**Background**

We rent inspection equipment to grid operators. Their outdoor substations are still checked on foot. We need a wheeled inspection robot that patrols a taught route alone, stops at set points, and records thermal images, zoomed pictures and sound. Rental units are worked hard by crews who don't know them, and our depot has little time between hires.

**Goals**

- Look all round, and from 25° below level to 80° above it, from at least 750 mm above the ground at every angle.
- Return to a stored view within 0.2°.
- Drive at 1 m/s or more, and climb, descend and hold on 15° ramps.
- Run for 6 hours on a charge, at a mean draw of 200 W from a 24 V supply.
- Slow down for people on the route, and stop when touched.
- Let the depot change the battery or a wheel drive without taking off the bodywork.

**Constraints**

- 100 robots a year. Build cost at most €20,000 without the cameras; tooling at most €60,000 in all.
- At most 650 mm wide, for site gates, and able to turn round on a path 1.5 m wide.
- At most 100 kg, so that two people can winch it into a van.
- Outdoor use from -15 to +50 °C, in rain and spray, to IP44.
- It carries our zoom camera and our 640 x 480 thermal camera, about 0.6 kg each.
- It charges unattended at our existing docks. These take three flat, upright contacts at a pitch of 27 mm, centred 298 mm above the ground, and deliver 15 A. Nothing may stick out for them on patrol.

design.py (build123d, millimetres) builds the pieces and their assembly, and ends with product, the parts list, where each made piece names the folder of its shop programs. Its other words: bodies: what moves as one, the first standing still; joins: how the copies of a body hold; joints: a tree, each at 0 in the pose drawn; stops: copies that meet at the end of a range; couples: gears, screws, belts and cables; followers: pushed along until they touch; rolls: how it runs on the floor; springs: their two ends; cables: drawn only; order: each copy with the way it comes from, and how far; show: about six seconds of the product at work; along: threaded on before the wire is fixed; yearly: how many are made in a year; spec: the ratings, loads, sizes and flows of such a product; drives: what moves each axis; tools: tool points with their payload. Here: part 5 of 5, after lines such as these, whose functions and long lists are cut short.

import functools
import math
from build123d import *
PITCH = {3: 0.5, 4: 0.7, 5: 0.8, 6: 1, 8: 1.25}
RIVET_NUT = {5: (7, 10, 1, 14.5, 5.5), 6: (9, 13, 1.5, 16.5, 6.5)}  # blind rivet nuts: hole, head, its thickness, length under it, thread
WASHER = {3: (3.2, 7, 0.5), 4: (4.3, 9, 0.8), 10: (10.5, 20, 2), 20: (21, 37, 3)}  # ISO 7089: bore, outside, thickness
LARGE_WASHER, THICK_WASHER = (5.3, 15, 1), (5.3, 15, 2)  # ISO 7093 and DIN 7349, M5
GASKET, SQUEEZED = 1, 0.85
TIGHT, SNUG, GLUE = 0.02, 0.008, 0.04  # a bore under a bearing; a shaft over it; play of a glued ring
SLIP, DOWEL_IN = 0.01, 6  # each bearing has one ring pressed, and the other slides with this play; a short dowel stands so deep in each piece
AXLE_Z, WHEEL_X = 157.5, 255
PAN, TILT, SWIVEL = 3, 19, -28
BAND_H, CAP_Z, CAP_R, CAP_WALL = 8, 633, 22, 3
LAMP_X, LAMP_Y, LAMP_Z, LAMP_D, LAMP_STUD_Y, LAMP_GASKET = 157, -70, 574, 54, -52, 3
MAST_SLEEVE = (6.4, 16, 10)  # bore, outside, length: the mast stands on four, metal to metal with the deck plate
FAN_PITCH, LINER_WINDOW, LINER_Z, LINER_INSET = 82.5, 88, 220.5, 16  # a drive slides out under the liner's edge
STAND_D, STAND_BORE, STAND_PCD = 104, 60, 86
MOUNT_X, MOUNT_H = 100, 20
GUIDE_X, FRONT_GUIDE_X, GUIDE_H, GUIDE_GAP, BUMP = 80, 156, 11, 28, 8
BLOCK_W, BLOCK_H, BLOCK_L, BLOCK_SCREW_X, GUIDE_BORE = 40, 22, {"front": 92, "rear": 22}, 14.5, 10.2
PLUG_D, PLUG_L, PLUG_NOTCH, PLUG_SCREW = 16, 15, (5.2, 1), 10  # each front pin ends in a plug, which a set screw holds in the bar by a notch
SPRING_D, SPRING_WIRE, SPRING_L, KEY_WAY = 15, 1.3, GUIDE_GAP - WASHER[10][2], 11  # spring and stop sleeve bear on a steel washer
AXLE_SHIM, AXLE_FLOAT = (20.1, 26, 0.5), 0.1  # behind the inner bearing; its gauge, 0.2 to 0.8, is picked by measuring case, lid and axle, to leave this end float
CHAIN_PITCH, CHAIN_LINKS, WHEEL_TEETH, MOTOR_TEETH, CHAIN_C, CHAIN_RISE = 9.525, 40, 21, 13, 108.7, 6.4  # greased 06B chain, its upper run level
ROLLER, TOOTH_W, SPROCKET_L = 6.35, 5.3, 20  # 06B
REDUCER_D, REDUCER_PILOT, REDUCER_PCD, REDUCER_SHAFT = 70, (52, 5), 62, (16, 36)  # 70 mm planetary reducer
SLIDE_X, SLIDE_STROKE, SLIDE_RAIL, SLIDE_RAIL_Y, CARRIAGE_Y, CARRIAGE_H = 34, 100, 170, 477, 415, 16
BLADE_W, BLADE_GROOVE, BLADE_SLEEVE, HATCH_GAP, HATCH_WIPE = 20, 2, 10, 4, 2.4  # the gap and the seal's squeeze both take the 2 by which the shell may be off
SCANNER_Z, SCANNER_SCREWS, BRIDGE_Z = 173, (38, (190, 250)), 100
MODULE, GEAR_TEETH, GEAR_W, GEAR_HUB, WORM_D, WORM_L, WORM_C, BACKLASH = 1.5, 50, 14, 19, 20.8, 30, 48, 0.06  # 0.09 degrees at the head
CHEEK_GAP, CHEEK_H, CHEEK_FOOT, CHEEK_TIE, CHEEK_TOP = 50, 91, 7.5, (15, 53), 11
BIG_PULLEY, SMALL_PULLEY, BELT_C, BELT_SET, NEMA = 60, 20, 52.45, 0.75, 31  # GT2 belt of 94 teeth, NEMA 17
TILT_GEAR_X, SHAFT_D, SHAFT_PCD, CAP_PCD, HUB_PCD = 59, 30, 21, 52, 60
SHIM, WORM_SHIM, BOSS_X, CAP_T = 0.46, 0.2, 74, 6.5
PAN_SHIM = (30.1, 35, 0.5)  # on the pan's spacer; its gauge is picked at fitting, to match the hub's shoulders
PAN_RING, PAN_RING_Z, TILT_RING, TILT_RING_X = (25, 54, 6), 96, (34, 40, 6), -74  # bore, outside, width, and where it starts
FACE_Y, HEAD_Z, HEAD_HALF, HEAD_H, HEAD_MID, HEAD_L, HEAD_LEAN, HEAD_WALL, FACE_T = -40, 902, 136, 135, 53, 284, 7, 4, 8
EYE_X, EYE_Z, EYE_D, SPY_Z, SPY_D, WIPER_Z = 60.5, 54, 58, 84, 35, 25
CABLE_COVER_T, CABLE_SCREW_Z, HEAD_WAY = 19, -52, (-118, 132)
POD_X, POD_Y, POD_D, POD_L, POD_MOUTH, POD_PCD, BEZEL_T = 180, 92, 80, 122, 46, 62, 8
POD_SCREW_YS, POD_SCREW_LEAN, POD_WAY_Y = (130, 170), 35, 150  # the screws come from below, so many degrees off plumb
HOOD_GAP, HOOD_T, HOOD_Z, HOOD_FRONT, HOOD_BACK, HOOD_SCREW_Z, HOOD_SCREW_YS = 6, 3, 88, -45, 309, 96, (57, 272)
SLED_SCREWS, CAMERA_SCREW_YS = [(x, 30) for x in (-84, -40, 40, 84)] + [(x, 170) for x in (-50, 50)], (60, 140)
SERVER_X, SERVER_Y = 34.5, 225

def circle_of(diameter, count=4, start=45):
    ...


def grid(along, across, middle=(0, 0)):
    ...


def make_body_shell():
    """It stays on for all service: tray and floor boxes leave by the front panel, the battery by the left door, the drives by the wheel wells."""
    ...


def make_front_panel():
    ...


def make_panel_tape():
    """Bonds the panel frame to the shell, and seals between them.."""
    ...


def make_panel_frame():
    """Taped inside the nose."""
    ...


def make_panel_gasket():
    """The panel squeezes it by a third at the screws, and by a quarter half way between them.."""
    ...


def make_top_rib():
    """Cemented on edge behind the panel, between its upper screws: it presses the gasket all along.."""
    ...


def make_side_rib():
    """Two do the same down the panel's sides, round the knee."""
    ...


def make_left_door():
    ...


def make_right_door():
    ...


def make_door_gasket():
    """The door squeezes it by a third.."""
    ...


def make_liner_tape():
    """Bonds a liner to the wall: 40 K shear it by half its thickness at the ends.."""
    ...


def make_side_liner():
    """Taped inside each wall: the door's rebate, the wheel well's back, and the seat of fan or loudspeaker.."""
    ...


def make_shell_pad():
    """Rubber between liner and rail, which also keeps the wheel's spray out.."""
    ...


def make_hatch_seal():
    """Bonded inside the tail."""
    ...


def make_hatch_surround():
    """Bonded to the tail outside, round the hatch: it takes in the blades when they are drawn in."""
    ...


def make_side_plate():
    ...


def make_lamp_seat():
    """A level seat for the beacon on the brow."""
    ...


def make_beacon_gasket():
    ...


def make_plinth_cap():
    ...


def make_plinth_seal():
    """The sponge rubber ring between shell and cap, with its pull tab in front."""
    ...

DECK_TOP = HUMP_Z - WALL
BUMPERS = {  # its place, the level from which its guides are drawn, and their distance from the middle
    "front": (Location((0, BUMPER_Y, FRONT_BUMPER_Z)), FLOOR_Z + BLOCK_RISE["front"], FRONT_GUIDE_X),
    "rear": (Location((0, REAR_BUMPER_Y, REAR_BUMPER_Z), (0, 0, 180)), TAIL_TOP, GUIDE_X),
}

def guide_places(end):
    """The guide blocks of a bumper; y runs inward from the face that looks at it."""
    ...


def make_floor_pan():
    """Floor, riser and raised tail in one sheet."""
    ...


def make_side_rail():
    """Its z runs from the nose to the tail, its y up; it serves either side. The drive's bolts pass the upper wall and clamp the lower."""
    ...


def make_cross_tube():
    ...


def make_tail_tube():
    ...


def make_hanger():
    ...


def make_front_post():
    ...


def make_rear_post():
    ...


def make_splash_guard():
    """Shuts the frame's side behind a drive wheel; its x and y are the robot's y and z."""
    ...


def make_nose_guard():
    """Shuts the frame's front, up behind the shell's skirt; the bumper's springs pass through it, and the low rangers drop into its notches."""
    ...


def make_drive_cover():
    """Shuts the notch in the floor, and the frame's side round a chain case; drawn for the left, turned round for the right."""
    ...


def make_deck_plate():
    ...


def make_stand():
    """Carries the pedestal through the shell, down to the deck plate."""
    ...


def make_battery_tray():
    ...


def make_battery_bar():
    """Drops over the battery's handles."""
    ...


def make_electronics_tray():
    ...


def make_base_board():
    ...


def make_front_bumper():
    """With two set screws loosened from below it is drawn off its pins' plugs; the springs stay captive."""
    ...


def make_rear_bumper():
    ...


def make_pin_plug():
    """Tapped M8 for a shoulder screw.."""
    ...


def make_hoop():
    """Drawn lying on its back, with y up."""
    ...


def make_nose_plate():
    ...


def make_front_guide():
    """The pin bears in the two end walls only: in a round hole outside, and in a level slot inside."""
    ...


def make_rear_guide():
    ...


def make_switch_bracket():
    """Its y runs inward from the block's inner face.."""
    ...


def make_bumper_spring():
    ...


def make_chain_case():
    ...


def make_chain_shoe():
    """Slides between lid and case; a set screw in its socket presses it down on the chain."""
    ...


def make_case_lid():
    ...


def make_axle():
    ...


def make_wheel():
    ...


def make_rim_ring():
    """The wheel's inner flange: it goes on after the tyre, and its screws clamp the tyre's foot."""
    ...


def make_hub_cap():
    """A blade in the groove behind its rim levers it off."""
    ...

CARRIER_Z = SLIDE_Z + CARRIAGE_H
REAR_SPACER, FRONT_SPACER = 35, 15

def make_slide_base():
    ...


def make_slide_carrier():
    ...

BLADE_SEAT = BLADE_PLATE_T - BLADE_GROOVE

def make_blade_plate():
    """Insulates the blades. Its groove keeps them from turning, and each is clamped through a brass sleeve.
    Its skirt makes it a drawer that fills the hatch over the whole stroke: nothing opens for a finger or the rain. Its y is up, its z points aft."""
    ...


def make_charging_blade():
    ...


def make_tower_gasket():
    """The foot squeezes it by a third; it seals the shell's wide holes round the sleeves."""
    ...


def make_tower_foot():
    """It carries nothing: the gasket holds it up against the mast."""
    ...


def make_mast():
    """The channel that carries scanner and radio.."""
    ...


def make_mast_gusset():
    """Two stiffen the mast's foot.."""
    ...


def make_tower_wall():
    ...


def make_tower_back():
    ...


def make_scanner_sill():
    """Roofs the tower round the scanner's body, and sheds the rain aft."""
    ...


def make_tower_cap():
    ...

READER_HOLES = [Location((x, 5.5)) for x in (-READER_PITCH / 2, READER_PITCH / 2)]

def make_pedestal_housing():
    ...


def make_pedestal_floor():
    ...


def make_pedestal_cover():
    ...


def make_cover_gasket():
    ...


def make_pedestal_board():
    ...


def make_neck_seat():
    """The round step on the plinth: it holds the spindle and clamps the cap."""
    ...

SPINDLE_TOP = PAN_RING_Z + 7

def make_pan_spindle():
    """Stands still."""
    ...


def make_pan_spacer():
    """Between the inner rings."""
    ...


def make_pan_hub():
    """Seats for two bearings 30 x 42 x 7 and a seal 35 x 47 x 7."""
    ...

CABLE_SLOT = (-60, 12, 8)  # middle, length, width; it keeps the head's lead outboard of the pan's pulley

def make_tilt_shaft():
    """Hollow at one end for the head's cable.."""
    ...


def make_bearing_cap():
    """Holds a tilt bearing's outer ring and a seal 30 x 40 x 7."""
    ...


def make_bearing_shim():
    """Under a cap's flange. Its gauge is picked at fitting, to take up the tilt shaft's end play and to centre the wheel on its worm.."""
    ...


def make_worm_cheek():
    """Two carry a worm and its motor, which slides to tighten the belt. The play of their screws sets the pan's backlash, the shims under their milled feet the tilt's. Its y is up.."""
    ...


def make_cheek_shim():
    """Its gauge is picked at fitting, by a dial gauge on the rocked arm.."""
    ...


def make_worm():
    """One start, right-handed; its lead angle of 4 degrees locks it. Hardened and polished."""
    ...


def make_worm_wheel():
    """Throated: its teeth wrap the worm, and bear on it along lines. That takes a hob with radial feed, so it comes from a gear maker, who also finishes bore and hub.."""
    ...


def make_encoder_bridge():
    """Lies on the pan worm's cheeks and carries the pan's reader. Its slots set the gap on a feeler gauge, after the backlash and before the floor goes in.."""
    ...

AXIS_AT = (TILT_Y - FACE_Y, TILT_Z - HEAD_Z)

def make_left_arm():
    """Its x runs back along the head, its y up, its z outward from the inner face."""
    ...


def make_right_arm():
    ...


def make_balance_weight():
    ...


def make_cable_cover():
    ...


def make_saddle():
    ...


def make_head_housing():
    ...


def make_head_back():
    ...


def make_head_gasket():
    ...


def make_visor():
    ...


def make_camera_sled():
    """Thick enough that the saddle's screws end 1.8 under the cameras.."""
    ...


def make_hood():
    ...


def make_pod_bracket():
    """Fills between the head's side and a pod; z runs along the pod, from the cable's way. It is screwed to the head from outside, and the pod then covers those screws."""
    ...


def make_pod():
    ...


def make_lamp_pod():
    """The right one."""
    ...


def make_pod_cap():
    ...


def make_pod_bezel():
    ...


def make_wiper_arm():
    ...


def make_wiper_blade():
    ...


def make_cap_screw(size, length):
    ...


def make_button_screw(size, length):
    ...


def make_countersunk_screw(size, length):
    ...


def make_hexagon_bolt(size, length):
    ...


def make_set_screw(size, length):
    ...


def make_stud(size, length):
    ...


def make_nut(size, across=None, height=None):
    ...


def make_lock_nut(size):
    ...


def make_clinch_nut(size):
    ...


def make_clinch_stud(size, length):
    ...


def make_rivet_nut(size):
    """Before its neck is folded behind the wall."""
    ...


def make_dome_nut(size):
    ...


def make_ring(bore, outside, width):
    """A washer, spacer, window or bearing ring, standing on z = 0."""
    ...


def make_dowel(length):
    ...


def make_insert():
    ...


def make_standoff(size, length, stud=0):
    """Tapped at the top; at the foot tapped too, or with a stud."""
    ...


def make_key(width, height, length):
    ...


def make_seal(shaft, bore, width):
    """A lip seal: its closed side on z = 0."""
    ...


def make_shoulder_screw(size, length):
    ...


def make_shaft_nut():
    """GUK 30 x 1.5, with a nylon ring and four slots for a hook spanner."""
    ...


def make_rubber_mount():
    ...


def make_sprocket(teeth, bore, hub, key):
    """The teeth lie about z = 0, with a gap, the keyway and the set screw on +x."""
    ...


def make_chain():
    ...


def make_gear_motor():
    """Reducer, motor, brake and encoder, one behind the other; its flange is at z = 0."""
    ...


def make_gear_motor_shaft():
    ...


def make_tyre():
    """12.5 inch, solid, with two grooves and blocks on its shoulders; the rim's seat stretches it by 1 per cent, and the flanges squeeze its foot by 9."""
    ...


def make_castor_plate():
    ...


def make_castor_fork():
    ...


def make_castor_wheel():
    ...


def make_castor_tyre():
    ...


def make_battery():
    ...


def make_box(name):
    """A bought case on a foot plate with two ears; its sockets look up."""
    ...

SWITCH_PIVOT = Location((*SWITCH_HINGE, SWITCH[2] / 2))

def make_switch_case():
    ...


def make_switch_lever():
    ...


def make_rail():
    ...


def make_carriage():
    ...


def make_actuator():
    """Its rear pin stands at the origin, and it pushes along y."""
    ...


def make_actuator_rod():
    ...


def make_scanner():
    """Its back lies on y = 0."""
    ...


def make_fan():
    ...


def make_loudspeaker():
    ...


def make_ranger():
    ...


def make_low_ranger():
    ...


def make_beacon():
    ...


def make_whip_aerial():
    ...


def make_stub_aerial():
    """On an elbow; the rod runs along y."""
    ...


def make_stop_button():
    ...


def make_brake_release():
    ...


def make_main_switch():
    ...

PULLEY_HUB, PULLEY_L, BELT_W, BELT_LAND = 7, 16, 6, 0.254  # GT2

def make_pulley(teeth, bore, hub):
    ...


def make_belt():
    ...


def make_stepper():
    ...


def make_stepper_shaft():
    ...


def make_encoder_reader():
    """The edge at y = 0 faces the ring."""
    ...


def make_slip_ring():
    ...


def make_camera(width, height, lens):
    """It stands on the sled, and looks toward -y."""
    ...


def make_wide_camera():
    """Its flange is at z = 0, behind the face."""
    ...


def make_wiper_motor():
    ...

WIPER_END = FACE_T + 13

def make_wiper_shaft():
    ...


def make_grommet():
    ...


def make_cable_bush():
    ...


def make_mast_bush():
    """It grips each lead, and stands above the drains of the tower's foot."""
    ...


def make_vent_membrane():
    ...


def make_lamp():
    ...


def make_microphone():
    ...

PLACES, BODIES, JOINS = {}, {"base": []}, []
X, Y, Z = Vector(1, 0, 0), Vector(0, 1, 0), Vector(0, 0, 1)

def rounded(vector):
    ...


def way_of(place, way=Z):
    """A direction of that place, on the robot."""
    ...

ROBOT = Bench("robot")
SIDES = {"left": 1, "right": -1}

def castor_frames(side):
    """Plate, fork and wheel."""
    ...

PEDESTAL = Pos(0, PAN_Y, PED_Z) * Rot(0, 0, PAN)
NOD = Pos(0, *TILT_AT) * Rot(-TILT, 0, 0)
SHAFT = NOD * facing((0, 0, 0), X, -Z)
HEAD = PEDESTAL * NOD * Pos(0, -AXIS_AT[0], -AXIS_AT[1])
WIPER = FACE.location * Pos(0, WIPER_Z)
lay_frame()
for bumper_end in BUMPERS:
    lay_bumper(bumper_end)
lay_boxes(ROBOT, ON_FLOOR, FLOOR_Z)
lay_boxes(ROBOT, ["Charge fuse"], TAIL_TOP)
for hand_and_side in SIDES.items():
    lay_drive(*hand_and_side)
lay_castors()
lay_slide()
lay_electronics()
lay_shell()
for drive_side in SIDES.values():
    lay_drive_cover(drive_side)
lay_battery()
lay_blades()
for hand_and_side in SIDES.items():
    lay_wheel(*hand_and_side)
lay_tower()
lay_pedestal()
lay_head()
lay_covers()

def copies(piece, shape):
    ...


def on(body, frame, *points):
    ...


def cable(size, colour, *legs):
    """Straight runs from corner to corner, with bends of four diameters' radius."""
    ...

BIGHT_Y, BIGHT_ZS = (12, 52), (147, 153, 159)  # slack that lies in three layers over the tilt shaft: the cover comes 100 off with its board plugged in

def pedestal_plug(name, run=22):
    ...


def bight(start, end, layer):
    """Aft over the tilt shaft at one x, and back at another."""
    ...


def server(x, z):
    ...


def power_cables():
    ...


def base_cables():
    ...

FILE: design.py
def upper_cables():
    inside = lambda *points: on("pedestal", PEDESTAL, *points)
    head = lambda *points: on("head", HEAD, *points)
    y, z = AXIS_AT
    return [
        cable(3, "grey", inside((0, 0, SPINDLE_TOP + 5), (0, 0, SPINDLE_TOP + 10)), bight(-12, 12, 1), pedestal_plug("slip ring", 16)[::-1]),
        cable(3, "black", inside((15, WORM_C, 47.7), (15, 77, 86), (15, 77, 124), (-62, 73, 132), (-62, 28, 150), (-20, 36, BIGHT_ZS[0]), (-20, BIGHT_Y[0], BIGHT_ZS[0])), pedestal_plug("pan motor", 18)[::-1]),
        cable(3, "black", inside((TILT_GEAR_X, 47, 47.7), (41.5, 47, 71), (42, 13, 82), (45, 6, 112)), bight(46, 23, 0), pedestal_plug("tilt motor", 16)[::-1]),
        cable(2.5, "grey", inside((-12, 32, 99.5), (-33, 32, 100), (-33, 6, 101)), bight(-28, -48, 1), pedestal_plug("pan reader", 22)[::-1]),
        cable(2.5, "grey", inside((-68, 4, 131), (-56, 4, 131)), bight(-56, 18, 2), pedestal_plug("tilt reader", 16)[::-1]),
        cable(4, "grey", pedestal_plug("head", 18), inside((-62, -4, 112), (-68, -10, 52), (-68, 20, 52)), on("head", PEDESTAL * SHAFT, *[(out, 0, CABLE_SLOT[0] + 2) for out in (30, 0)]),
              head((-121, y, z), (-121, y - 3, z + 18), (-119, HEAD_WAY[1], z + 40), (HEAD_WAY[0], HEAD_WAY[1], -20), (*HEAD_WAY, 24), (-105, 185, 75)), server(-12, 75)[::-1]),
        *[cable(4, "blue", head((side * EYE_X, 164, 66), (side * EYE_X, 195, 66)), server(side * 6, 68)[::-1]) for side in (-1, 1)],
        cable(3, "blue", head((0, FACE_T + 26, SPY_Z)), server(0, SPY_Z)[::-1]),
        cable(3, "black", head((0, FACE_T + 56, WIPER_Z + 7), (0, 130, WIPER_Z + 7), (12, 175, 76)), server(12, 76)[::-1]),
        *[cable(3, "black", head((side * POD_X, 140, HEAD_MID), (side * POD_X, 176, HEAD_MID), (side * 157, 176, HEAD_MID), (side * 157, POD_WAY_Y, HEAD_MID), (side * 108, POD_WAY_Y, HEAD_MID), (side * 100, SERVER_Y, 62)), server(side * 19, 62)[::-1]) for side in (-1, 1)],
    ]


# ================================================================ the product
WHITE, SILVER = "white paint", "silver paint"
PLATE, SHEET, CASTING = "aluminium 6061-T6", "aluminium 5052-H32", "aluminium A356"
MADE = [  # material, finish, pieces
    ("PA6", WHITE, "Body shell"),
    ("ABS", WHITE, "Front panel, Left door, Right door, Plinth cap, Hood, Side plate, Nose plate"),
    ("ABS", "white plastic", "Top rib, Side rib"),
    ("PA12", "black plastic", "Blade plate"),
    ("PA12", WHITE, "Tower foot, Tower cap, Scanner sill, Lamp seat, Pod bracket, Hatch surround"),
    ("foam", "#c8202c rubber", "Plinth seal"),
    ("foam", "black rubber", "Door gasket, Panel gasket, Tower gasket, Hatch seal"),
    ("foam", "light grey rubber", "Liner tape, Panel tape"),
    ("rubber EPDM", "black rubber", "Shell pad, Beacon gasket, Cover gasket, Head gasket, Wiper blade"),
    (SHEET, "black paint", "Floor pan, Deck plate, Splash guard, Nose guard, Drive cover, Battery tray"),
    (PLATE, "black paint", "Side rail, Cross tube, Tail tube, Hanger, Front post, Rear post"),
    (SHEET, "aluminium", "Switch bracket, Battery bar, Electronics tray, Slide base, Slide carrier, Encoder bridge, Camera sled"),
    (SHEET, WHITE, "Panel frame, Side liner, Mast, Mast gusset, Tower wall, Tower back, Head back"),
    (SHEET, "#20242c paint", "Visor"),
    (PLATE, "#c4c6c8 paint", "Front bumper, Rear bumper, Hoop"),
    (PLATE, "aluminium", "Chain case, Case lid, Stand, Worm cheek, Bearing cap"),
    (PLATE, "black anodised aluminium", "Pan hub"),
    (PLATE, "anodised aluminium", "Wiper arm"),
    (PLATE, SILVER, "Hub cap"),
    (SHEET, SILVER, "Rim ring"),
    (PLATE, WHITE, "Neck seat, Pedestal floor, Left arm, Right arm, Saddle, Cable cover, Pod, Lamp pod, Pod cap, Pod bezel"),
    (CASTING, SILVER, "Wheel"),
    (CASTING, WHITE, "Pedestal housing, Pedestal cover, Head housing"),
    ("acetal (POM)", "black plastic", "Front guide, Rear guide, Chain shoe"),
    ("brass C260", "brass", "Charging blade"),
    ("stainless steel 420", "stainless steel", "Axle"),
    ("steel C45", "steel", "Worm"),
    ("stainless steel 303", "stainless steel", "Pan spindle, Pan spacer, Tilt shaft, Pin plug"),
    ("stainless steel 304", "stainless steel", "Bumper spring, Balance weight, Bearing shim, Cheek shim"),
    ("FR4", "green plastic", "Base board, Pedestal board"),
]
STANDARDS = {"Cap screw": "ISO4762", "Button screw": "ISO7380", "Countersunk screw": "ISO10642", "Hexagon bolt": "ISO4017", "Set screw": "ISO4026", "Stud": "ROD",
             "Washer": "ISO7089", "Nut": "ISO4032", "Thin nut": "ISO4035", "Lock nut": "ISO10511", "Dome nut": "DIN1587", "Dowel": "ISO2338", "Insert": "INSERT", "Clinch nut": "CLINCH", "Clinch stud": "STUD"}


def thread(male, size, start, end, pitch=None):
    return {"male": male, "d": size, "pitch": pitch or PITCH[size], "from": list(start), "to": list(end)}


def tappings(size, points, start, end):
    return [thread(False, size, (x, y, start), (x, y, end)) for x, y in points]


def bought(name, material, finish, grams, threads=None, **more):
    return {"bought": name, "material": material, "finish": finish, "grams": grams, **({"threads": threads} if threads else {}), **more}


GEAR_MOTOR = "servo gear motor 24 V 200 W 3000 rpm with encoder, 0.5 N m spring brake and 70 mm planetary reducer 25:1 for 1500 N radial load"
CASTOR = "swivel castor, top plate 100 x 85, 160 x 38 rubber, 120 kg"
RAIL = "profile rail and carriage miniature 15, 170 long"
ACTUATOR = "electric linear actuator 24 V 12 W, 150 N, 15 mm/s, stroke 100, with end switches and a signal contact that is closed when it is drawn in"
STEPPER = "NEMA stepper motor 17, 42 x 48, D shaft 5, 0.55 N m, 1.7 A"
WIPER_MOTOR = "oscillating wiper gear motor 12 V 3 W, 0.5 N m, 70 degrees, with park switch"
MICROSWITCH = "sealed subminiature microswitch with roller lever, 20 x 10, 3 A, with leads"
THIN = "ball bearing 61806-2RS, 30 x 42 x 7"
BOUGHT = {
    **{f"Bearing {size} {ring} ring": {"bought": f"BEARING {size}"} for size in (608, 6004, 6005) for ring in ("inner", "outer")},
    "Bearing 6806 inner ring": bought(THIN, "bearing steel", "ground steel", 11),
    "Bearing 6806 outer ring": bought(THIN, "bearing steel", "ground steel", 14),
    **{f"Seal {size}": bought(f"rotary shaft seal {size.replace('x', ' x ')}, nbr", "rubber NBR", "black rubber", grams) for size, grams in (("25x40x7", 12), ("30x40x7", 8), ("35x47x7", 11), ("6x12x4", 1))},
    **{f"Key {size}": bought(f"parallel key DIN6885 A {size.replace('x', ' x ')}", "steel C45", "bright steel", grams) for size, grams in (("8x7x18", 7), ("6x6x40", 11), ("5x5x20", 4))},
    "Worm wheel": bought("throated worm wheel, module 1.5, 50 teeth, one start right hand, CuSn12, finish-bored 30 H7 with keyway", "phosphor bronze", "bronze", 530),
    "End washer": bought("large washer ISO7094 M8", "steel", "zinc steel", 13),
    "Large washer M5": bought("thick washer DIN7349 M5, 15 x 2", "stainless steel", "stainless steel", 2.4),
    "Contact washer": bought("large brass washer ISO7093 M5, 15 x 1", "brass", "brass", 1.3),
    "Contact sleeve": bought("brass spacer sleeve 5.3 x 10 x 10", "brass", "brass", 4.8),
    "Shim ring": bought("shim ring DIN988 8 x 14 x 0.2", "steel", "bright steel", 0.2),
    "Axle shim": bought("precision shim ring 20 x 26 x 0.5", "steel", "bright steel", 0.8),
    "Pan shim": bought("precision shim ring 30 x 35 x 0.5", "stainless steel", "stainless steel", 1),
    "Mast sleeve": bought("spacer sleeve 6.4 x 16 x 10", "aluminium", "aluminium", 4.6),
    "Sprocket spacer": bought("spacer sleeve 16.1 x 22 x 8", "steel", "bright steel", 11),
    "Shaft nut": bought("self-locking bearing nut GUK, M30 x 1.5", "steel", "zinc steel", 55, [thread(False, 30, (0, 0, 0), (0, 0, 10.7), 1.5)]),
    **{f"Shoulder screw 10x{length}": bought(f"shoulder screw 10 x {length}, M8, ISO 7379, A4", "stainless steel 316", "stainless steel", grams, [thread(True, 8, (0, 0, -2.8), (0, 0, -13))]) for length, grams in ((50, 45), (120, 88))},
    **{f"Rivet nut M{size}": bought(f"blind rivet nut M{size}, flat head, sheet 3-5.5, steel", "zinc steel", "zinc steel", grams, [thread(False, size, (0, 0, RIVET_NUT[size][4] - RIVET_NUT[size][3]), (0, 0, -RIVET_NUT[size][3]))]) for size, grams in ((5, 2.2), (6, 4.7))},
    "Stop sleeve": bought("spacer sleeve 10.2 x 12 x 18", "stainless steel", "stainless steel", 4.5),
    "Rear spacer": bought("spacer sleeve 6.4 x 14 x 35", "aluminium", "aluminium", 12),
    "Front spacer": bought("spacer sleeve 6.4 x 14 x 15", "aluminium", "aluminium", 5),
    "Hood spacer": bought("spacer sleeve 4.3 x 8 x 6", "aluminium", "aluminium", 1),
    "Standoff M3x10": bought("hexagon standoff M3 x 10, male-female", "brass", "brass", 2, [thread(True, 3, (0, 0, 0), (0, 0, -6)), thread(False, 3, (0, 0, 10), (0, 0, 4))]),
    "Pillar M5x55": bought("hexagon standoff M5 x 55, male-female", "steel", "zinc steel", 24, [thread(True, 5, (0, 0, 0), (0, 0, -8)), thread(False, 5, (0, 0, 55), (0, 0, 45))]),
    "Tie M4x50": bought("hexagon standoff M4 x 50, female-female", "steel", "zinc steel", 15, [thread(False, 4, (0, 0, 0), (0, 0, 8)), thread(False, 4, (0, 0, 50), (0, 0, 42))]),
    **{f"Panel nut M{size}": bought(f"panel nut M{size} x {pitch}", "brass", "nickel", grams, [thread(False, size, (0, 0, 0), (0, 0, 4), pitch)]) for size, pitch, grams in ((6, 0.75, 1), (12, 1, 5), (22, 1.5, 9))},
    "Rubber mount": bought("rubber buffer mount 20 x 20 M6, stud 18 mm and tapped hole", "steel", "black rubber", 20, [thread(True, 6, (0, 0, 0), (0, 0, -18)), thread(False, 6, (0, 0, MOUNT_H), (0, 0, MOUNT_H - 6))]),
    "Gear motor": bought(GEAR_MOTOR, "steel and aluminium", "black paint", 3100, tappings(5, circle_of(REDUCER_PCD), 0, -10)),
    "Gear motor shaft": bought(GEAR_MOTOR, "steel", "ground steel", 80),
    "Wheel sprocket": bought("sprocket 06B-1, 21 teeth, bore 25, keyway 8", "steel C45", "steel", 190, [thread(False, 5, (20.5, 0, SPROCKET_L / 2), (15.8, 0, SPROCKET_L / 2))]),
    "Motor sprocket": bought("sprocket 06B-1, 13 teeth, bore 16, keyway 5", "steel C45", "steel", 80, [thread(False, 5, (14, 0, SPROCKET_L / 2), (10.3, 0, SPROCKET_L / 2))]),
    "Chain": bought("roller chain 06B-1, simplex, 40 pitches", "steel", "grey steel", 156),
    "Tyre": bought("solid tyre 12.5 x 2.25 inch, ETRTO 57-203, for a split rim", "rubber", "black rubber", 1300),
    "Castor plate": bought(CASTOR, "steel", "black paint", 400),
    "Castor fork": bought(CASTOR, "steel", "black paint", 700),
    "Castor wheel": bought(CASTOR, "PA6", "grey plastic", 260),
    "Castor tyre": bought(CASTOR, "rubber", "black rubber", 320),
    "Rail": bought(RAIL, "bearing steel", "ground steel", 180),
    "Carriage": bought(RAIL, "bearing steel", "ground steel", 59, tappings(3, grid(25, 20), CARRIAGE_H, CARRIAGE_H - 4)),
    "Actuator": bought(ACTUATOR, "aluminium", "aluminium", 190),
    "Actuator rod": bought(ACTUATOR, "stainless steel", "chrome", 60),
    "Battery": bought("lithium iron phosphate battery pack 25.6 V 50 Ah with two handles, protection board that refuses charge below 0 degrees, thermistor, switched charging port, 100 W heater fed from that port, and a charge counter with RS-485", "steel case", "dark blue paint", 13200),
    "Servo driver": bought("servo driver 24 V 10 A, 30 A peak, with brake output, inputs for torque off, brake release and two direction inhibits, and RS-485", "aluminium", "black paint", 320),
    "Converter": bought("isolated DC converter 24 V to 12 V 100 W", "aluminium", "aluminium", 380),
    "Contactor": bought("DC contactor 80 A, coil 24 V", "PA6", "black plastic", 250),
    "Brake chopper": bought("brake chopper for a 24 V rail, 31 V, with its resistor of 2 ohm, 450 W for 5 s", "aluminium", "aluminium", 220),
    "Branch fuse": bought("fuse holder with fuse 32 V 5 A", "PA6", "black plastic", 60),
    "Main fuse": bought("fuse holder with fuse 32 V 50 A", "PA6", "black plastic", 60),
    "Logic fuse": bought("fuse holder with fuse 32 V 10 A", "PA6", "black plastic", 60),
    "Charge fuse": bought("fuse holder with fuse 32 V 20 A", "PA6", "black plastic", 60),
    "Computer": bought("fanless computer 12 V 25 W", "aluminium", "dark grey paint", 1900),
    "Ethernet switch": bought("Ethernet switch 12 V 3 W, 5 ports, one with passive power over Ethernet", "steel", "blue paint", 220),
    "Wireless bridge": bought("wireless bridge 802.11n 12 V 6 W", "aluminium", "grey paint", 250),
    "Video server": bought("video server 12 V 5 W with audio input and two switched outputs", "aluminium", "black paint", 140),
    "Switch case": bought(MICROSWITCH, "PBT", "black plastic", 2),
    "Switch lever": bought(MICROSWITCH, "stainless steel 301", "stainless steel", 0.25),
    "Laser scanner": bought("laser scanner 24 V 10 W, 270 degrees, 20 m", "aluminium", "black paint", 1100, [thread(False, 4, (side * SCANNER_SCREWS[0], 0, z - SCANNER_Z), (side * SCANNER_SCREWS[0], 8, z - SCANNER_Z)) for side in (-1, 1) for z in SCANNER_SCREWS[1]]),
    "Fan": bought("fan 92 x 25, 24 V 2 W", "PBT", "black plastic", 95),
    "Filter mat": bought("round filter mat 88 x 3 for a fan", "felt", "black felt", 2),
    "Loudspeaker": bought("loudspeaker 8 ohm 5 W, weatherproof", "steel", "black paint", 230),
    "Ranger": bought("ultrasonic ranger 12 V, push-in", "ABS", "#e4e4e2 plastic", 18),
    "Low ranger": bought("ultrasonic ranger 12 V, push-in, with a flat flange", "ABS", "#e4e4e2 plastic", 18),
    "Beacon": bought("LED dome lamp 24 V 1 W", "PC", "#5fd070 plastic", 55, [thread(True, 12, (0, LAMP_STUD_Y - LAMP_Y, 0), (0, LAMP_STUD_Y - LAMP_Y, -20), 1)]),
    "Whip aerial": bought("whip aerial 2.4 GHz on a bulkhead socket", "steel", "black paint", 70, [thread(True, 12, (0, 0, 0), (0, 0, -14), 1)]),
    "Stub aerial": bought("rod aerial 433 MHz with elbow, on a bulkhead socket", "ABS", "black plastic", 25, [thread(True, 6, (0, 0, 0), (0, 0, -11), 0.75)]),
    "Stop button": bought("emergency stop mushroom switch, latching, 2 NC, for a 22.3 hole", "PA6", "red plastic", 56, [thread(True, 22, (0, 0, 0), (0, 0, -13), 1.5)]),
    "Brake release": bought("key switch 24 V 3 A, spring return, 1 NO and 1 NC, for a 22.3 hole", "PA6", "black plastic", 60, [thread(True, 22, (0, 0, 0), (0, 0, -13), 1.5)]),
    "Main switch": bought("battery main switch 32 V 100 A, 22 mm", "PA6", "black plastic", 90, [thread(True, 22, (0, 0, 0), (0, 0, -13), 1.5)]),
    "Stepper motor": bought(STEPPER, "laminated steel", "black paint", 350, tappings(3, grid(NEMA, NEMA), 0, -5)),
    "Stepper shaft": bought(STEPPER, "stainless steel", "ground steel", 4),
    "Worm pulley": bought("timing pulley GT2, 60 teeth, 6 mm belt, bore 8", "aluminium", "aluminium", 32, [thread(False, 3, (10, 0, PULLEY_HUB / 2), (4, 0, PULLEY_HUB / 2))]),
    "Motor pulley": bought("timing pulley GT2, 20 teeth, 6 mm belt, bore 5", "aluminium", "aluminium", 6, [thread(False, 3, (8, 0, PULLEY_HUB / 2), (2.5, 0, PULLEY_HUB / 2))]),
    "Belt": bought("timing belt GT2, 6 wide, endless, 188 long", "rubber", "black rubber", 2, flexible=True),
    "Pan encoder ring": bought("magnetic ring for an absolute encoder, 25 x 54 x 6", "stainless steel", "dark grey steel", 60),
    "Tilt encoder ring": bought("magnetic ring for an absolute encoder, 34 x 40 x 6", "stainless steel", "dark grey steel", 15),
    "Encoder reader": bought("absolute encoder read head 5 V, 17 bit", "aluminium", "black paint", 8, tappings(3, [tuple(hole.position)[:2] for hole in READER_HOLES], 0, 8)),
    "Slip ring": bought("capsule slip ring 12.5 mm, 12 ways, 2 A", "PA6", "black plastic", 15),
    "Zoom camera": bought("zoom camera 30x, 12 V 5 W", "aluminium", "black paint", 520, tappings(4, [(0, y) for y in CAMERA_SCREW_YS], 0, 10)),
    "Thermal camera": bought("thermal camera 640 x 480, 12 V 4 W", "aluminium", "dark grey paint", 600, tappings(4, [(0, y) for y in CAMERA_SCREW_YS], 0, 10)),
    "Wide camera": bought("wide-angle camera 12 V 1 W", "aluminium", "black paint", 60),
    "Zoom window": bought("glass window 58 x 3, coated", "glass", "clear", 20),
    "Thermal window": bought("germanium window 58 x 3, coated", "germanium", "polished germanium", 42),
    "Wide window": bought("glass window 35 x 3, coated", "glass", "clear", 7),
    "Wiper motor": bought(WIPER_MOTOR, "zinc", "zinc steel", 150),
    "Wiper shaft": bought(WIPER_MOTOR, "stainless steel", "stainless steel", 6, tappings(3, [(0, 0)], WIPER_END, WIPER_END - 7)),
    "Sealing washer": bought("rubber sealing washer 4.1 x 8 x 1", "rubber EPDM", "white rubber", 0.1),
    "Grommet": bought("grommet for a 10 hole in a 4 wall, bore 4", "rubber", "black rubber", 1),
    "Mast bush": bought("flanged multi-hole cable bush 30 x 28, slit, for five leads", "rubber", "black rubber", 20),
    "Cable seal": bought("slit sealing insert for a 12 bore and a 4 cable, 12 long", "rubber EPDM", "black rubber", 1.5),
    "Vent membrane": bought("self-adhesive vent membrane 50 x 9 on a polyester backing, watertight", "polyester", "white plastic", 0.2),
    "Cable bush": bought("flanged cable bush 8 x 4.4 x 16", "rubber", "black rubber", 1),
    "Lamp": bought("LED spot lamp 12 V 5 W, sealed", "aluminium", "chrome", 90),
    "Microphone": bought("directional microphone 12 V, weatherproof", "aluminium", "#55585e paint", 70),
}
PIECES = {name: {"folder": name.lower().replace(" ", "_"), "material": material, "finish": finish} for material, finish, names in MADE for name in names.split(", ")}
PIECES["Stand"]["threads"] = tappings(8, circle_of(STAND_PCD), CAP_Z - DECK_TOP, CAP_Z - DECK_TOP - 18)
PIECES |= BOUGHT
PIECES |= {name: {"bought": f"{STANDARDS[name.rpartition(' ')[0]]} {name.rpartition(' ')[2]}"} for name in PLACES if name not in PIECES}
IN_THE_WET = {"Washer": "M10", "Set screw": "M4x6 M5x10", "Countersunk screw": "M4x12", "Cap screw": "M3x10 M4x12 M4x16 M5x12 M5x16 M5x20 M5x25 M6x16 M6x35",
              "Button screw": "M3x6 M4x6 M4x8 M4x10 M4x12 M4x14 M4x16 M5x10 M5x30"}
for name in [f"{kind} {size}" for kind, sizes in IN_THE_WET.items() for size in sizes.split()]:  # A4: they slide in the wet, or their heads stand in the rain
    PIECES[name] |= {"material": "stainless steel 316", "finish": "stainless steel"}


def hinge(name, on, moves, place, way=Z, **more):
    return {"name": name, "type": "hinge", "on": on, "moves": moves, "at": rounded(place.position), "axis": rounded(way_of(place, way)), **more}


def first(piece, number=1):
    return PLACES[piece][number - 1]


def wheel_joints(number, hand, side):
    axle, (_, fork, castor) = Pos(side * WHEEL_X, 0, AXLE_Z), castor_frames(side)
    return [hinge(f"{hand} drive", "base", f"{hand} wheel", axle, X), hinge(f"{hand} reducer", "base", f"{hand} motor", first("Gear motor shaft", number), side * Z),
            hinge(f"{hand} swivel", "base", f"{hand} fork", fork), hinge(f"{hand} castor", f"{hand} fork", f"{hand} castor", castor)]


def worm_joints(number, axis):
    return [hinge(f"{axis} worm", "pedestal", f"{axis} worm", first("Worm", number)), hinge(f"{axis} rotor", "pedestal", f"{axis} motor", first("Stepper shaft", number))]


def spring_ends(number, end):
    seat_place = first("Bumper spring", number)
    return {"copy": f"Bumper spring-{number}", "from": [f"{end} bumper", rounded(seat_place.position)], "to": ["base", rounded((seat_place * Pos(0, 0, SPRING_L)).position)]}


HANDS = [(number, hand, side) for number, (hand, side) in enumerate(SIDES.items(), 1)]
AXES = [(1, "pan"), (2, "tilt")]
ENDS = [(1, "front"), (3, "rear")]
PINS = {end: f"Shoulder screw 10x{GUIDE_GAP + length}" for end, length in BLOCK_L.items()}
LEVERS = [(number + k, f"{end} {'left' if block.position.X > 0 else 'right'} lever", f"{PINS[end]}-{k + 1}") for number, end in ENDS for k, block in enumerate(guide_places(end))]

if __name__ == "__main__":
    assembly = Compound(children=[
        *copies("Floor pan", make_floor_pan()),  # Floor pan
        *copies("Clinch stud M8x20", make_clinch_stud(8, 20)),  # Clinch stud M8x20
        *copies("Hanger", make_hanger()),  # Hanger
        *copies("Tail tube", make_tail_tube()),  # Tail tube
        *copies("Side rail", make_side_rail()),  # Side rail
        *copies("Splash guard", make_splash_guard()),  # Splash guard
        *copies("Nose guard", make_nose_guard()),  # Nose guard
        *copies("Battery tray", make_battery_tray()),  # Battery tray
        *copies("Cross tube", make_cross_tube()),  # Cross tube
        *copies("Front post", make_front_post()),  # Front post
        *copies("Rear post", make_rear_post()),  # Rear post
        *copies("Deck plate", make_deck_plate()),  # Deck plate
        *copies("Clinch nut M6", make_clinch_nut(6)),  # Clinch nut M6
        *copies("Stud M6x165", make_stud(6, 165)),  # Stud M6x165
        *copies("Rivet nut M6", make_rivet_nut(6)),  # Rivet nut M6
        *copies("Rivet nut M5", make_rivet_nut(5)),  # Rivet nut M5
        *copies("Front guide", make_front_guide()),  # Front guide
        *copies("Shoulder screw 10x120", make_shoulder_screw(10, 120)),  # Shoulder screw 10x120
        *copies("Switch bracket", make_switch_bracket()),  # Switch bracket
        *copies("Switch case", make_switch_case()),  # Switch case
        *copies("Switch lever", make_switch_lever()),  # Switch lever
        *copies("Cap screw M2x10", make_cap_screw(2, 10)),  # Cap screw M2x10
        *copies("Nut M2", make_nut(2)),  # Nut M2
        *copies("Cap screw M4x40", make_cap_screw(4, 40)),  # Cap screw M4x40
        *copies("Cap screw M4x30", make_cap_screw(4, 30)),  # Cap screw M4x30
        *copies("Washer M10", make_ring(*WASHER[10])),  # Washer M10
        *copies("Stop sleeve", make_ring(10.2, 12, SPRING_L - BUMP)),  # Stop sleeve
        *copies("Bumper spring", make_bumper_spring()),  # Bumper spring
        *copies("Front bumper", make_front_bumper()),  # Front bumper
        *copies("Pin plug", make_pin_plug()),  # Pin plug
        *copies("Set screw M5x10", make_set_screw(5, PLUG_SCREW)),  # Set screw M5x10
        *copies("Hoop", make_hoop()),  # Hoop
        *copies("Cap screw M6x35", make_cap_screw(6, 35)),  # Cap screw M6x35
        *copies("Nose plate", make_nose_plate()),  # Nose plate
        *copies("Button screw M4x10", make_button_screw(4, 10)),  # Button screw M4x10
        *copies("Rear guide", make_rear_guide()),  # Rear guide
        *copies("Shoulder screw 10x50", make_shoulder_screw(10, 50)),  # Shoulder screw 10x50
        *copies("Rear bumper", make_rear_bumper()),  # Rear bumper
        *copies("Servo driver", make_box("Servo driver")),  # Servo driver
        *copies("Cap screw M4x8", make_cap_screw(4, 8)),  # Cap screw M4x8
        *copies("Converter", make_box("Converter")),  # Converter
        *copies("Contactor", make_box("Contactor")),  # Contactor
        *copies("Brake chopper", make_box("Brake chopper")),  # Brake chopper
        *copies("Branch fuse", make_box("Branch fuse")),  # Branch fuse
        *copies("Charge fuse", make_box("Charge fuse")),  # Charge fuse
        *copies("Axle", make_axle()),  # Axle
        *copies("Key 8x7x18", make_key(8, 7, 18)),  # Key 8x7x18
        *copies("Wheel sprocket", make_sprocket(WHEEL_TEETH, 25, 41, (8, 3.3))),  # Wheel sprocket
        *copies("Set screw M5x5", make_set_screw(5, 5)),  # Set screw M5x5
        *copies("Case lid", make_case_lid()),  # Case lid
        *copies("Dowel 4x20", make_dowel(20)),  # Dowel 4x20
        *copies("Bearing 6004 inner ring", make_ring(20, 27, 12)),  # Bearing 6004 inner ring
        *copies("Bearing 6004 outer ring", make_ring(27.1, 42, 12)),  # Bearing 6004 outer ring
        *copies("Gear motor", make_gear_motor()),  # Gear motor
        *copies("Gear motor shaft", make_gear_motor_shaft()),  # Gear motor shaft
        *copies("Countersunk screw M5x16", make_countersunk_screw(5, 16)),  # Countersunk screw M5x16
        *copies("Sprocket spacer", make_ring(16.1, 22, 8)),  # Sprocket spacer
        *copies("Cap screw M5x25", make_cap_screw(5, 25)),  # Cap screw M5x25
        *copies("Key 5x5x20", make_key(5, 5, 20)),  # Key 5x5x20
        *copies("Motor sprocket", make_sprocket(MOTOR_TEETH, REDUCER_SHAFT[0], 28, (5, 2.3))),  # Motor sprocket
        *copies("Chain", make_chain()),  # Chain
        *copies("Chain case", make_chain_case()),  # Chain case
        *copies("Axle shim", make_ring(*AXLE_SHIM)),  # Axle shim
        *copies("Chain shoe", make_chain_shoe()),  # Chain shoe
        *copies("Bearing 6005 inner ring", make_ring(25, 32, 12)),  # Bearing 6005 inner ring
        *copies("Bearing 6005 outer ring", make_ring(32.1, 47, 12)),  # Bearing 6005 outer ring
        *copies("Seal 25x40x7", make_seal(25, 40, 7)),  # Seal 25x40x7
        *copies("Cap screw M8x16", make_cap_screw(8, 16)),  # Cap screw M8x16
        *copies("Set screw M8x40", make_set_screw(8, 40)),  # Set screw M8x40
        *copies("Thin nut M8", make_nut(8, height=4)),  # Thin nut M8
        *copies("Castor plate", make_castor_plate()),  # Castor plate
        *copies("Castor fork", make_castor_fork()),  # Castor fork
        *copies("Castor wheel", make_castor_wheel()),  # Castor wheel
        *copies("Castor tyre", make_castor_tyre()),  # Castor tyre
        *copies("Lock nut M8", make_lock_nut(8)),  # Lock nut M8
        *copies("Slide base", make_slide_base()),  # Slide base
        *copies("Rail", make_rail()),  # Rail
        *copies("Carriage", make_carriage()),  # Carriage
        *copies("Cap screw M3x10", make_cap_screw(3, 10)),  # Cap screw M3x10
        *copies("Slide carrier", make_slide_carrier()),  # Slide carrier
        *copies("Rear spacer", make_ring(6.4, 14, REAR_SPACER)),  # Rear spacer
        *copies("Front spacer", make_ring(6.4, 14, FRONT_SPACER)),  # Front spacer
        *copies("Actuator", make_actuator()),  # Actuator
        *copies("Actuator rod", make_actuator_rod()),  # Actuator rod
        *copies("Cap screw M6x60", make_cap_screw(6, 60)),  # Cap screw M6x60
        *copies("Electronics tray", make_electronics_tray()),  # Electronics tray
        *copies("Computer", make_box("Computer")),  # Computer
        *copies("Ethernet switch", make_box("Ethernet switch")),  # Ethernet switch
        *copies("Main fuse", make_box("Main fuse")),  # Main fuse

        *copies("Logic fuse", make_box("Logic fuse")),  # Logic fuse
        *copies("Standoff M3x10", make_standoff(3, 10, 6)),  # Standoff M3x10
        *copies("Base board", make_base_board()),  # Base board
        *copies("Cap screw M3x6", make_cap_screw(3, 6)),  # Cap screw M3x6
        *copies("Rubber mount", make_rubber_mount()),  # Rubber mount
        *copies("Cap screw M6x10", make_cap_screw(6, 10)),  # Cap screw M6x10
        *copies("Body shell", make_body_shell()),  # Body shell
        *copies("Panel frame", make_panel_frame()),  # Panel frame
        *copies("Panel tape", make_panel_tape()),  # Panel tape
        *copies("Clinch nut M4", make_clinch_nut(4)),  # Clinch nut M4
        *copies("Side liner", make_side_liner()),  # Side liner
        *copies("Liner tape", make_liner_tape()),  # Liner tape
        *copies("Clinch stud M4x12", make_clinch_stud(4, 12)),  # Clinch stud M4x12
        *copies("Loudspeaker", make_loudspeaker()),  # Loudspeaker
        *copies("Lock nut M4", make_lock_nut(4)),  # Lock nut M4
        *copies("Shell pad", make_shell_pad()),  # Shell pad
        *copies("Side plate", make_side_plate()),  # Side plate
        *copies("Fan", make_fan()),  # Fan
        *copies("Filter mat", make_ring(0, LINER_WINDOW, 3)),  # Filter mat
        *copies("Lamp seat", make_lamp_seat()),  # Lamp seat
        *copies("Beacon gasket", make_beacon_gasket()),  # Beacon gasket
        *copies("Beacon", make_beacon()),  # Beacon
        *copies("Panel nut M12", make_nut(12, 16, 4)),  # Panel nut M12
        *copies("Whip aerial", make_whip_aerial()),  # Whip aerial
        *copies("Stub aerial", make_stub_aerial()),  # Stub aerial
        *copies("Panel nut M6", make_nut(6, 9, 4)),  # Panel nut M6
        *copies("Stop button", make_stop_button()),  # Stop button
        *copies("Panel nut M22", make_nut(22, 27, 4)),  # Panel nut M22
        *copies("Main switch", make_main_switch()),  # Main switch
        *copies("Brake release", make_brake_release()),  # Brake release
        *copies("Hatch seal", make_hatch_seal()),  # Hatch seal
        *copies("Hatch surround", make_hatch_surround()),  # Hatch surround
        *copies("Stand", make_stand()),  # Stand
        *copies("Cap screw M8x20", make_cap_screw(8, 20)),  # Cap screw M8x20
        *copies("Pillar M5x55", make_standoff(5, 55, 8)),  # Pillar M5x55
        *copies("Button screw M5x12", make_button_screw(5, 12)),  # Button screw M5x12
        *copies("Large washer M5", make_ring(*THICK_WASHER)),  # Large washer M5
        *copies("Button screw M5x25", make_button_screw(5, 25)),  # Button screw M5x25
        *copies("Drive cover", make_drive_cover()),  # Drive cover
        *copies("Button screw M4x6", make_button_screw(4, 6)),  # Button screw M4x6
        *copies("Battery", make_battery()),  # Battery
        *copies("Battery bar", make_battery_bar()),  # Battery bar
        *copies("Lock nut M6", make_lock_nut(6)),  # Lock nut M6
        *copies("Blade plate", make_blade_plate()),  # Blade plate
        *copies("Contact sleeve", make_ring(LARGE_WASHER[0], BLADE_SLEEVE, BLADE_SEAT)),  # Contact sleeve
        *copies("Charging blade", make_charging_blade()),  # Charging blade
        *copies("Contact washer", make_ring(*LARGE_WASHER)),  # Contact washer
        *copies("Nut M5", make_nut(5)),  # Nut M5
        *copies("Lock nut M5", make_lock_nut(5)),  # Lock nut M5
        *copies("Cap screw M5x12", make_cap_screw(5, 12)),  # Cap screw M5x12
        *copies("Wheel", make_wheel()),  # Wheel
        *copies("Tyre", make_tyre()),  # Tyre
        *copies("Rim ring", make_rim_ring()),  # Rim ring
        *copies("Washer M20", make_ring(*WASHER[20])),  # Washer M20
        *copies("Key 6x6x40", make_key(6, 6, 40)),  # Key 6x6x40
        *copies("End washer", make_ring(9, 28, 3)),  # End washer
        *copies("Hexagon bolt M8x20", make_hexagon_bolt(8, 20)),  # Hexagon bolt M8x20
        *copies("Hub cap", make_hub_cap()),  # Hub cap
        *copies("Mast", make_mast()),  # Mast
        *copies("Mast gusset", make_mast_gusset()),  # Mast gusset
        *copies("Laser scanner", make_scanner()),  # Laser scanner
        *copies("Countersunk screw M4x10", make_countersunk_screw(4, 10)),  # Countersunk screw M4x10
        *copies("Wireless bridge", make_box("Wireless bridge")),  # Wireless bridge
        *copies("Tower foot", make_tower_foot()),  # Tower foot
        *copies("Mast sleeve", make_ring(*MAST_SLEEVE)),  # Mast sleeve
        *copies("Tower gasket", make_tower_gasket()),  # Tower gasket
        *copies("Cap screw M6x20", make_cap_screw(6, 20)),  # Cap screw M6x20
        *copies("Mast bush", make_mast_bush()),  # Mast bush
        *copies("Tower wall", make_tower_wall()),  # Tower wall
        *copies("Tower back", make_tower_back()),  # Tower back
        *copies("Scanner sill", make_scanner_sill()),  # Scanner sill
        *copies("Washer M4", make_ring(*WASHER[4])),  # Washer M4
        *copies("Button screw M4x8", make_button_screw(4, 8)),  # Button screw M4x8
        *copies("Tower cap", make_tower_cap()),  # Tower cap
        *copies("Insert M4x6", make_insert()),  # Insert M4x6
        *copies("Pan hub", make_pan_hub()),  # Pan hub
        *copies("Bearing 6806 inner ring", make_ring(30, 35.9, 7)),  # Bearing 6806 inner ring
        *copies("Bearing 6806 outer ring", make_ring(36, 42, 7)),  # Bearing 6806 outer ring
        *copies("Pan spacer", make_pan_spacer()),  # Pan spacer
        *copies("Pan shim", make_ring(*PAN_SHIM)),  # Pan shim
        *copies("Seal 35x47x7", make_seal(35, 47, 7)),  # Seal 35x47x7
        *copies("Pedestal floor", make_pedestal_floor()),  # Pedestal floor
        *copies("Dowel 4x12", make_dowel(2 * DOWEL_IN)),  # Dowel 4x12
        *copies("Cap screw M4x20", make_cap_screw(4, 20)),  # Cap screw M4x20
        *copies("Pan spindle", make_pan_spindle()),  # Pan spindle
        *copies("Worm wheel", make_worm_wheel()),  # Worm wheel
        *copies("Shaft nut", make_shaft_nut()),  # Shaft nut
        *copies("Pan encoder ring", make_ring(PAN_RING[0] + GLUE, *PAN_RING[1:])),  # Pan encoder ring
        *copies("Slip ring", make_slip_ring()),  # Slip ring
        *copies("Cheek shim", make_cheek_shim()),  # Cheek shim
        *copies("Worm cheek", make_worm_cheek()),  # Worm cheek
        *copies("Shim ring", make_ring(8.1, 14, WORM_SHIM)),  # Shim ring
        *copies("Bearing 608 inner ring", make_ring(8, 12.5, 7)),  # Bearing 608 inner ring
        *copies("Bearing 608 outer ring", make_ring(12.6, 22, 7)),  # Bearing 608 outer ring
        *copies("Stepper motor", make_stepper()),  # Stepper motor
        *copies("Stepper shaft", make_stepper_shaft()),  # Stepper shaft
        *copies("Cap screw M3x14", make_cap_screw(3, 14)),  # Cap screw M3x14
        *copies("Worm", make_worm()),  # Worm
        *copies("Tie M4x50", make_standoff(4, CHEEK_GAP)),  # Tie M4x50
        *copies("Button screw M4x16", make_button_screw(4, 16)),  # Button screw M4x16
        *copies("Worm pulley", make_pulley(BIG_PULLEY, 8, 20)),  # Worm pulley
        *copies("Set screw M3x6", make_set_screw(3, 6)),  # Set screw M3x6
        *copies("Motor pulley", make_pulley(SMALL_PULLEY, 5, 16)),  # Motor pulley
        *copies("Belt", make_belt()),  # Belt
        *copies("Cap screw M4x12", make_cap_screw(4, 12)),  # Cap screw M4x12
        *copies("Encoder bridge", make_encoder_bridge()),  # Encoder bridge
        *copies("Cap screw M3x8", make_cap_screw(3, 8)),  # Cap screw M3x8
        *copies("Encoder reader", make_encoder_reader()),  # Encoder reader
        *copies("Pedestal housing", make_pedestal_housing()),  # Pedestal housing
        *copies("Tilt encoder ring", make_ring(TILT_RING[0] + GLUE, *TILT_RING[1:])),  # Tilt encoder ring
        *copies("Tilt shaft", make_tilt_shaft()),  # Tilt shaft
        *copies("Cable seal", make_ring(4, 13.4, 12)),  # Cable seal
        *copies("Countersunk screw M3x20", make_countersunk_screw(3, 20)),  # Countersunk screw M3x20
        *copies("Bearing shim", make_bearing_shim()),  # Bearing shim
        *copies("Bearing cap", make_bearing_cap()),  # Bearing cap
        *copies("Seal 30x40x7", make_seal(30, 40, 7)),  # Seal 30x40x7
        *copies("Countersunk screw M4x12", make_countersunk_screw(4, 12)),  # Countersunk screw M4x12
        *copies("Neck seat", make_neck_seat()),  # Neck seat
        *copies("Cap screw M5x16", make_cap_screw(5, 16)),  # Cap screw M5x16
        *copies("Pedestal cover", make_pedestal_cover()),  # Pedestal cover
        *copies("Pedestal board", make_pedestal_board()),  # Pedestal board
        *copies("Cover gasket", make_cover_gasket()),  # Cover gasket
        *copies("Cap screw M4x16", make_cap_screw(4, 16)),  # Cap screw M4x16
        *copies("Plinth seal", make_plinth_seal()),  # Plinth seal
        *copies("Plinth cap", make_plinth_cap()),  # Plinth cap
        *copies("Stud M8x40", make_stud(8, 40)),  # Stud M8x40
        *copies("Dome nut M8", make_dome_nut(8)),  # Dome nut M8
        *copies("Head housing", make_head_housing()),  # Head housing
        *copies("Seal 6x12x4", make_seal(6, 12, 4)),  # Seal 6x12x4
        *copies("Wiper motor", make_wiper_motor()),  # Wiper motor
        *copies("Wiper shaft", make_wiper_shaft()),  # Wiper shaft
        *copies("Wide camera", make_wide_camera()),  # Wide camera
        *copies("Countersunk screw M3x8", make_countersunk_screw(3, 8)),  # Countersunk screw M3x8
        *copies("Visor", make_visor()),  # Visor
        *copies("Zoom window", make_ring(0, EYE_D, 3)),  # Zoom window
        *copies("Thermal window", make_ring(0, EYE_D, 3)),  # Thermal window
        *copies("Wide window", make_ring(0, SPY_D, 3)),  # Wide window
        *copies("Wiper arm", make_wiper_arm()),  # Wiper arm
        *copies("Wiper blade", make_wiper_blade()),  # Wiper blade
        *copies("Set screw M4x6", make_set_screw(4, 6)),  # Set screw M4x6
        *copies("Washer M3", make_ring(*WASHER[3])),  # Washer M3
        *copies("Button screw M3x6", make_button_screw(3, 6)),  # Button screw M3x6
        *copies("Pod", make_pod()),  # Pod
        *copies("Microphone", make_microphone()),  # Microphone
        *copies("Pod bezel", make_pod_bezel()),  # Pod bezel
        *copies("Pod cap", make_pod_cap()),  # Pod cap
        *copies("Pod bracket", make_pod_bracket()),  # Pod bracket
        *copies("Button screw M5x10", make_button_screw(5, 10)),  # Button screw M5x10
        *copies("Cable bush", make_cable_bush()),  # Cable bush
        *copies("Lamp pod", make_lamp_pod()),  # Lamp pod
        *copies("Lamp", make_lamp()),  # Lamp
        *copies("Vent membrane", make_vent_membrane()),  # Vent membrane
        *copies("Grommet", make_grommet()),  # Grommet
        *copies("Camera sled", make_camera_sled()),  # Camera sled
        *copies("Zoom camera", make_camera(56, 74, 52)),  # Zoom camera
        *copies("Thermal camera", make_camera(62, 76, 54)),  # Thermal camera
        *copies("Countersunk screw M4x16", make_countersunk_screw(4, 16)),  # Countersunk screw M4x16
        *copies("Video server", make_box("Video server")),  # Video server
        *copies("Saddle", make_saddle()),  # Saddle
        *copies("Cap screw M6x16", make_cap_screw(6, 16)),  # Cap screw M6x16
        *copies("Head gasket", make_head_gasket()),  # Head gasket
        *copies("Head back", make_head_back()),  # Head back
        *copies("Button screw M4x12", make_button_screw(4, 12)),  # Button screw M4x12
        *copies("Hood spacer", make_ring(4.3, 8, HOOD_GAP)),  # Hood spacer
        *copies("Hood", make_hood()),  # Hood
        *copies("Sealing washer", make_ring(4.1, 8, GASKET)),  # Sealing washer
        *copies("Left arm", make_left_arm()),  # Left arm
        *copies("Balance weight", make_balance_weight()),  # Balance weight
        *copies("Cap screw M5x20", make_cap_screw(5, 20)),  # Cap screw M5x20
        *copies("Right arm", make_right_arm()),  # Right arm
        *copies("Cable cover", make_cable_cover()),  # Cable cover
        *copies("Button screw M5x30", make_button_screw(5, 30)),  # Button screw M5x30
        *copies("Panel gasket", make_panel_gasket()),  # Panel gasket
        *copies("Front panel", make_front_panel()),  # Front panel
        *copies("Top rib", make_top_rib()),  # Top rib
        *copies("Side rib", make_side_rib()),  # Side rib
        *copies("Button screw M4x14", make_button_screw(4, 14)),  # Button screw M4x14
        *copies("Ranger", make_ranger()),  # Ranger
        *copies("Low ranger", make_low_ranger()),  # Low ranger
        *copies("Door gasket", make_door_gasket()),  # Door gasket
        *copies("Left door", make_left_door()),  # Left door
        *copies("Right door", make_right_door()),  # Right door
    ])

product = {
    "name": "Substation inspection robot",
    "yearly": 100,
    "pieces": PIECES,
    "bodies": BODIES,
    # Screws and studs without a lock nut go in with medium threadlocker; the flanges of pedestal floor, bearing caps and pods with sealant
    "joins": JOINS,
    "joints": [
        *[joint for hand in HANDS for joint in wheel_joints(*hand)],
        hinge("pan", "base", "pedestal", PEDESTAL),
        hinge("tilt", "pedestal", "head", PEDESTAL * NOD, -X, range=[-30 - TILT, 90 - TILT]),
        *[joint for axis in AXES for joint in worm_joints(*axis)],
        hinge("wiper", "head", "wiper", HEAD * WIPER, -Z, range=[0, 70]),
        {"name": "charging slide", "type": "slide", "on": "base", "moves": "carrier", "at": [0, CARRIAGE_Y, CARRIER_Z], "axis": [0, 1, 0], "range": [0, SLIDE_STROKE]},
        *[{"name": f"{end} bumper", "type": "slide", "on": "base", "moves": f"{end} bumper", "at": rounded(first(PINS[end]).position), "axis": rounded(way_of(BUMPERS[end][0], Y)), "range": [0, BUMP]} for _, end in ENDS],  # hit at one corner, it also swings by up to 3 degrees
        *[hinge(lever, "base", lever, first("Switch lever", number) * SWITCH_PIVOT, -Z, range=[0, 10.5]) for number, lever, _ in LEVERS],
    ],
    "stops": [stop for number, end in ENDS for stop in ({"joint": f"{end} bumper", "at": 0, "between": [f"{PINS[end]}-1", f"{end.capitalize()} guide-1"]},
                                                        {"joint": f"{end} bumper", "at": BUMP, "between": [f"Stop sleeve-{number}", f"Washer M10-{number}"]})],
    "followers": [{"joint": lever, "between": [f"Switch lever-{number}", pin], "toward": -1} for number, lever, pin in LEVERS],
    "springs": [spring_ends(number + k, end) for number, end in ENDS for k in (0, 1)],
    "couples": [
        *[{"follows": f"{hand} reducer", "drive": f"{hand} drive", "between": [f"Motor sprocket-{number}", f"Wheel sprocket-{number}"], "belt": f"Chain-{number}"} for number, hand, _ in HANDS],
        *[{"follows": f"{axis} worm", "drive": axis, "ratio": sign * GEAR_TEETH, "between": [f"Worm-{number}", f"Worm wheel-{number}"]} for (number, axis), sign in zip(AXES, (1, -1))],
        *[{"follows": f"{axis} rotor", "drive": f"{axis} worm", "between": [f"Motor pulley-{number}", f"Worm pulley-{number}"], "belt": f"Belt-{number}"} for number, axis in AXES],
    ],
    "drives": [
        # 0.64 N m x 25 x 21 / 13 at 90 per cent; 1.2 m/s. The tail lifts at 25 N m a wheel: the drivers brake and reverse with the rated torque at most, and the spring brakes give 22, which holds on 15 degrees.
        # The bumpers' stroke stops it from 0.15 m/s: it goes no faster when a ranger sees something within 1 m ahead (it brakes from full speed in 0.4 m), when it reverses, and at the tail when it turns on the spot.
        # Downhill it goes at 0.4 m/s at most, and at 0.05 where it would go at 0.15 on the level.
        # The scanner sees 145 degrees astern only: it finds the robot's place on a taught route, and watches when it reverses
        *[{"joint": f"{hand} drive", "by": [f"Gear motor-{number}", f"Gear motor shaft-{number}"], "rated": 23, "peak": 46, "speed": 445, "brake": True} for number, hand, _ in HANDS],
        # 0.18 and 0.26 N m at speed x 3 x 50 at 35 per cent; the worms lock themselves
        {"joint": "pan", "by": ["Stepper motor-1", "Stepper shaft-1"], "rated": 9.5, "peak": 18, "speed": 40},
        {"joint": "tilt", "by": ["Stepper motor-2", "Stepper shaft-2"], "rated": 13.5, "peak": 22, "speed": 24},
        {"joint": "wiper", "by": ["Wiper motor-1", "Wiper shaft-1"], "rated": 0.5, "peak": 1, "speed": 120},
        {"joint": "charging slide", "by": ["Actuator-1", "Actuator rod-1"], "rated": 150, "peak": 150, "speed": 15},
    ],
    "tools": [{"on": "Head housing-1", "at": rounded((HEAD * Pos(0, 0, EYE_Z)).position), "payload_kg": 0}],  # it carries nothing but its own cameras
    "rolls": {"along": [0, -1, 0], "wheels": [[f"{hand} drive", f"Tyre-{number}"] for number, hand, _ in HANDS] + [[f"{hand} castor", f"Castor tyre-{number}"] for number, hand, _ in HANDS]},
    # Rails. Battery: 25.6 V 50 Ah, through the 50 A main fuse and the main switch to the contactor's live terminal; 6 mm2, 50 A peak.
    #   Drive rail: 24 V, 2 x 10 A (2 x 20 A peak), from the contactor to both servo drivers; 4 mm2. Each driver feeds its motor and brake and reads its encoder through one orange cable.
    #     The brake chopper lies across the drivers' terminals. With the contactor open, or the battery full or below 0 degrees, it holds the rail to 31 V, and takes 480 W; braking on 15 degrees at 0.4 m/s gives 100.
    #     A branch goes through the 5 A branch fuse, beside the contactor, to the base board (2 A, behind its own 3 A fuse) for the slide's actuator (0.5 A) and the pedestal's motors (1.4 A): pan, tilt and wiper.
    #   Logic rail: 24 V 5 A, from the live terminal through the 10 A logic fuse to the converter, and from its input terminals to the base board (2.5 A). It feeds no drive.
    #     There it has three fuses: 2 A for the pedestal's logic, 1 A for the stop chain, and 3 A for controller, rangers, scanner, fan and beacon.
    #   12 V 3 A, from the converter: computer (loudspeaker, 433 MHz aerial), Ethernet switch, and the wireless bridge (two whips) over its Ethernet cable.
    # Base board: the stop button's first contact feeds the contactor's coil (0.24 A), the key switch and the direction inputs; its second feeds the drivers' torque-off inputs.
    #   Pressed, it cuts the drive rail, and so all six drives, takes the torque off, and the spring brakes close, whatever the key does.
    #   The closed contacts of the front bumper's switches feed the drivers' "ahead" inputs, those of the rear one their "astern" inputs: a bump, or a broken lead, stops that direction and leaves the other.
    #   The actuator's signal contact lies in series with both: the robot cannot drive until the slide is home.
    #   While the key is held against its spring it lifts the brakes for pushing, and its NC contact drops the contactor and the torque; a flat battery is fed through the charging blades for this.
    #   The board feeds and reads six rangers, switches fan and beacon, and feeds scanner (0.4 A) and the pedestal's logic (1 A).
    #   Its bus joins both drivers, the computer and the battery, which reports its counted charge, its current, and whether the pilot has met the dock. The bus has its idle bias here, and a terminator on each board.
    #   On both boards each kind of lead has a plug of its own series and pin count.
    # Slip ring: two ways for the drive rail, one for the logic rail, three for minus, four for Ethernet, two for the bus.
    # Pedestal board: from the drive rail two stepper drivers with heat sinks (2 A peak a phase) and 12 V for the wiper; from the logic rail 5 V 1 A for its controller and both encoder readers, and 12 V 2 A with Ethernet to the head through the hollow tilt shaft.
    # Head: the video server feeds and reads three cameras and the microphone, and switches the lamp and the wiper's own supply.
    # Charging: plus, minus and pilot blade to the battery's charging port, 15 A, with a 20 A fuse in the plus; the blades are dead until the pilot meets the dock. Below 0 degrees the port feeds the pack's heater first.
    "cables": power_cables() + base_cables() + upper_cables(),
    "order": ROBOT.steps,
    "show": [
        {"move": {"roll": 500}, "seconds": 1.5},
        {"move": {"pan": 70, "tilt": 35}, "seconds": 1.5},
        {"move": {"wiper": 70}, "seconds": 0.5},
        {"move": {"wiper": 0}, "light": True, "seconds": 0.5},
        {"move": {"pan": -70, "tilt": -35}, "seconds": 2},
        {"move": {"pan": 0, "tilt": 0, "roll": 0}, "seconds": 1.5},
        {"move": {"charging slide": SLIDE_STROKE}, "seconds": 1},
    ],
    # Head and pedestal are sealed. The base is only splash-proof: the fan's filtered air leaves it by the gap under the skirt
    "spec": {"grams": 90000, "volts": 24, "watts": 200, "run_hours": 6, "ip": 44},
}
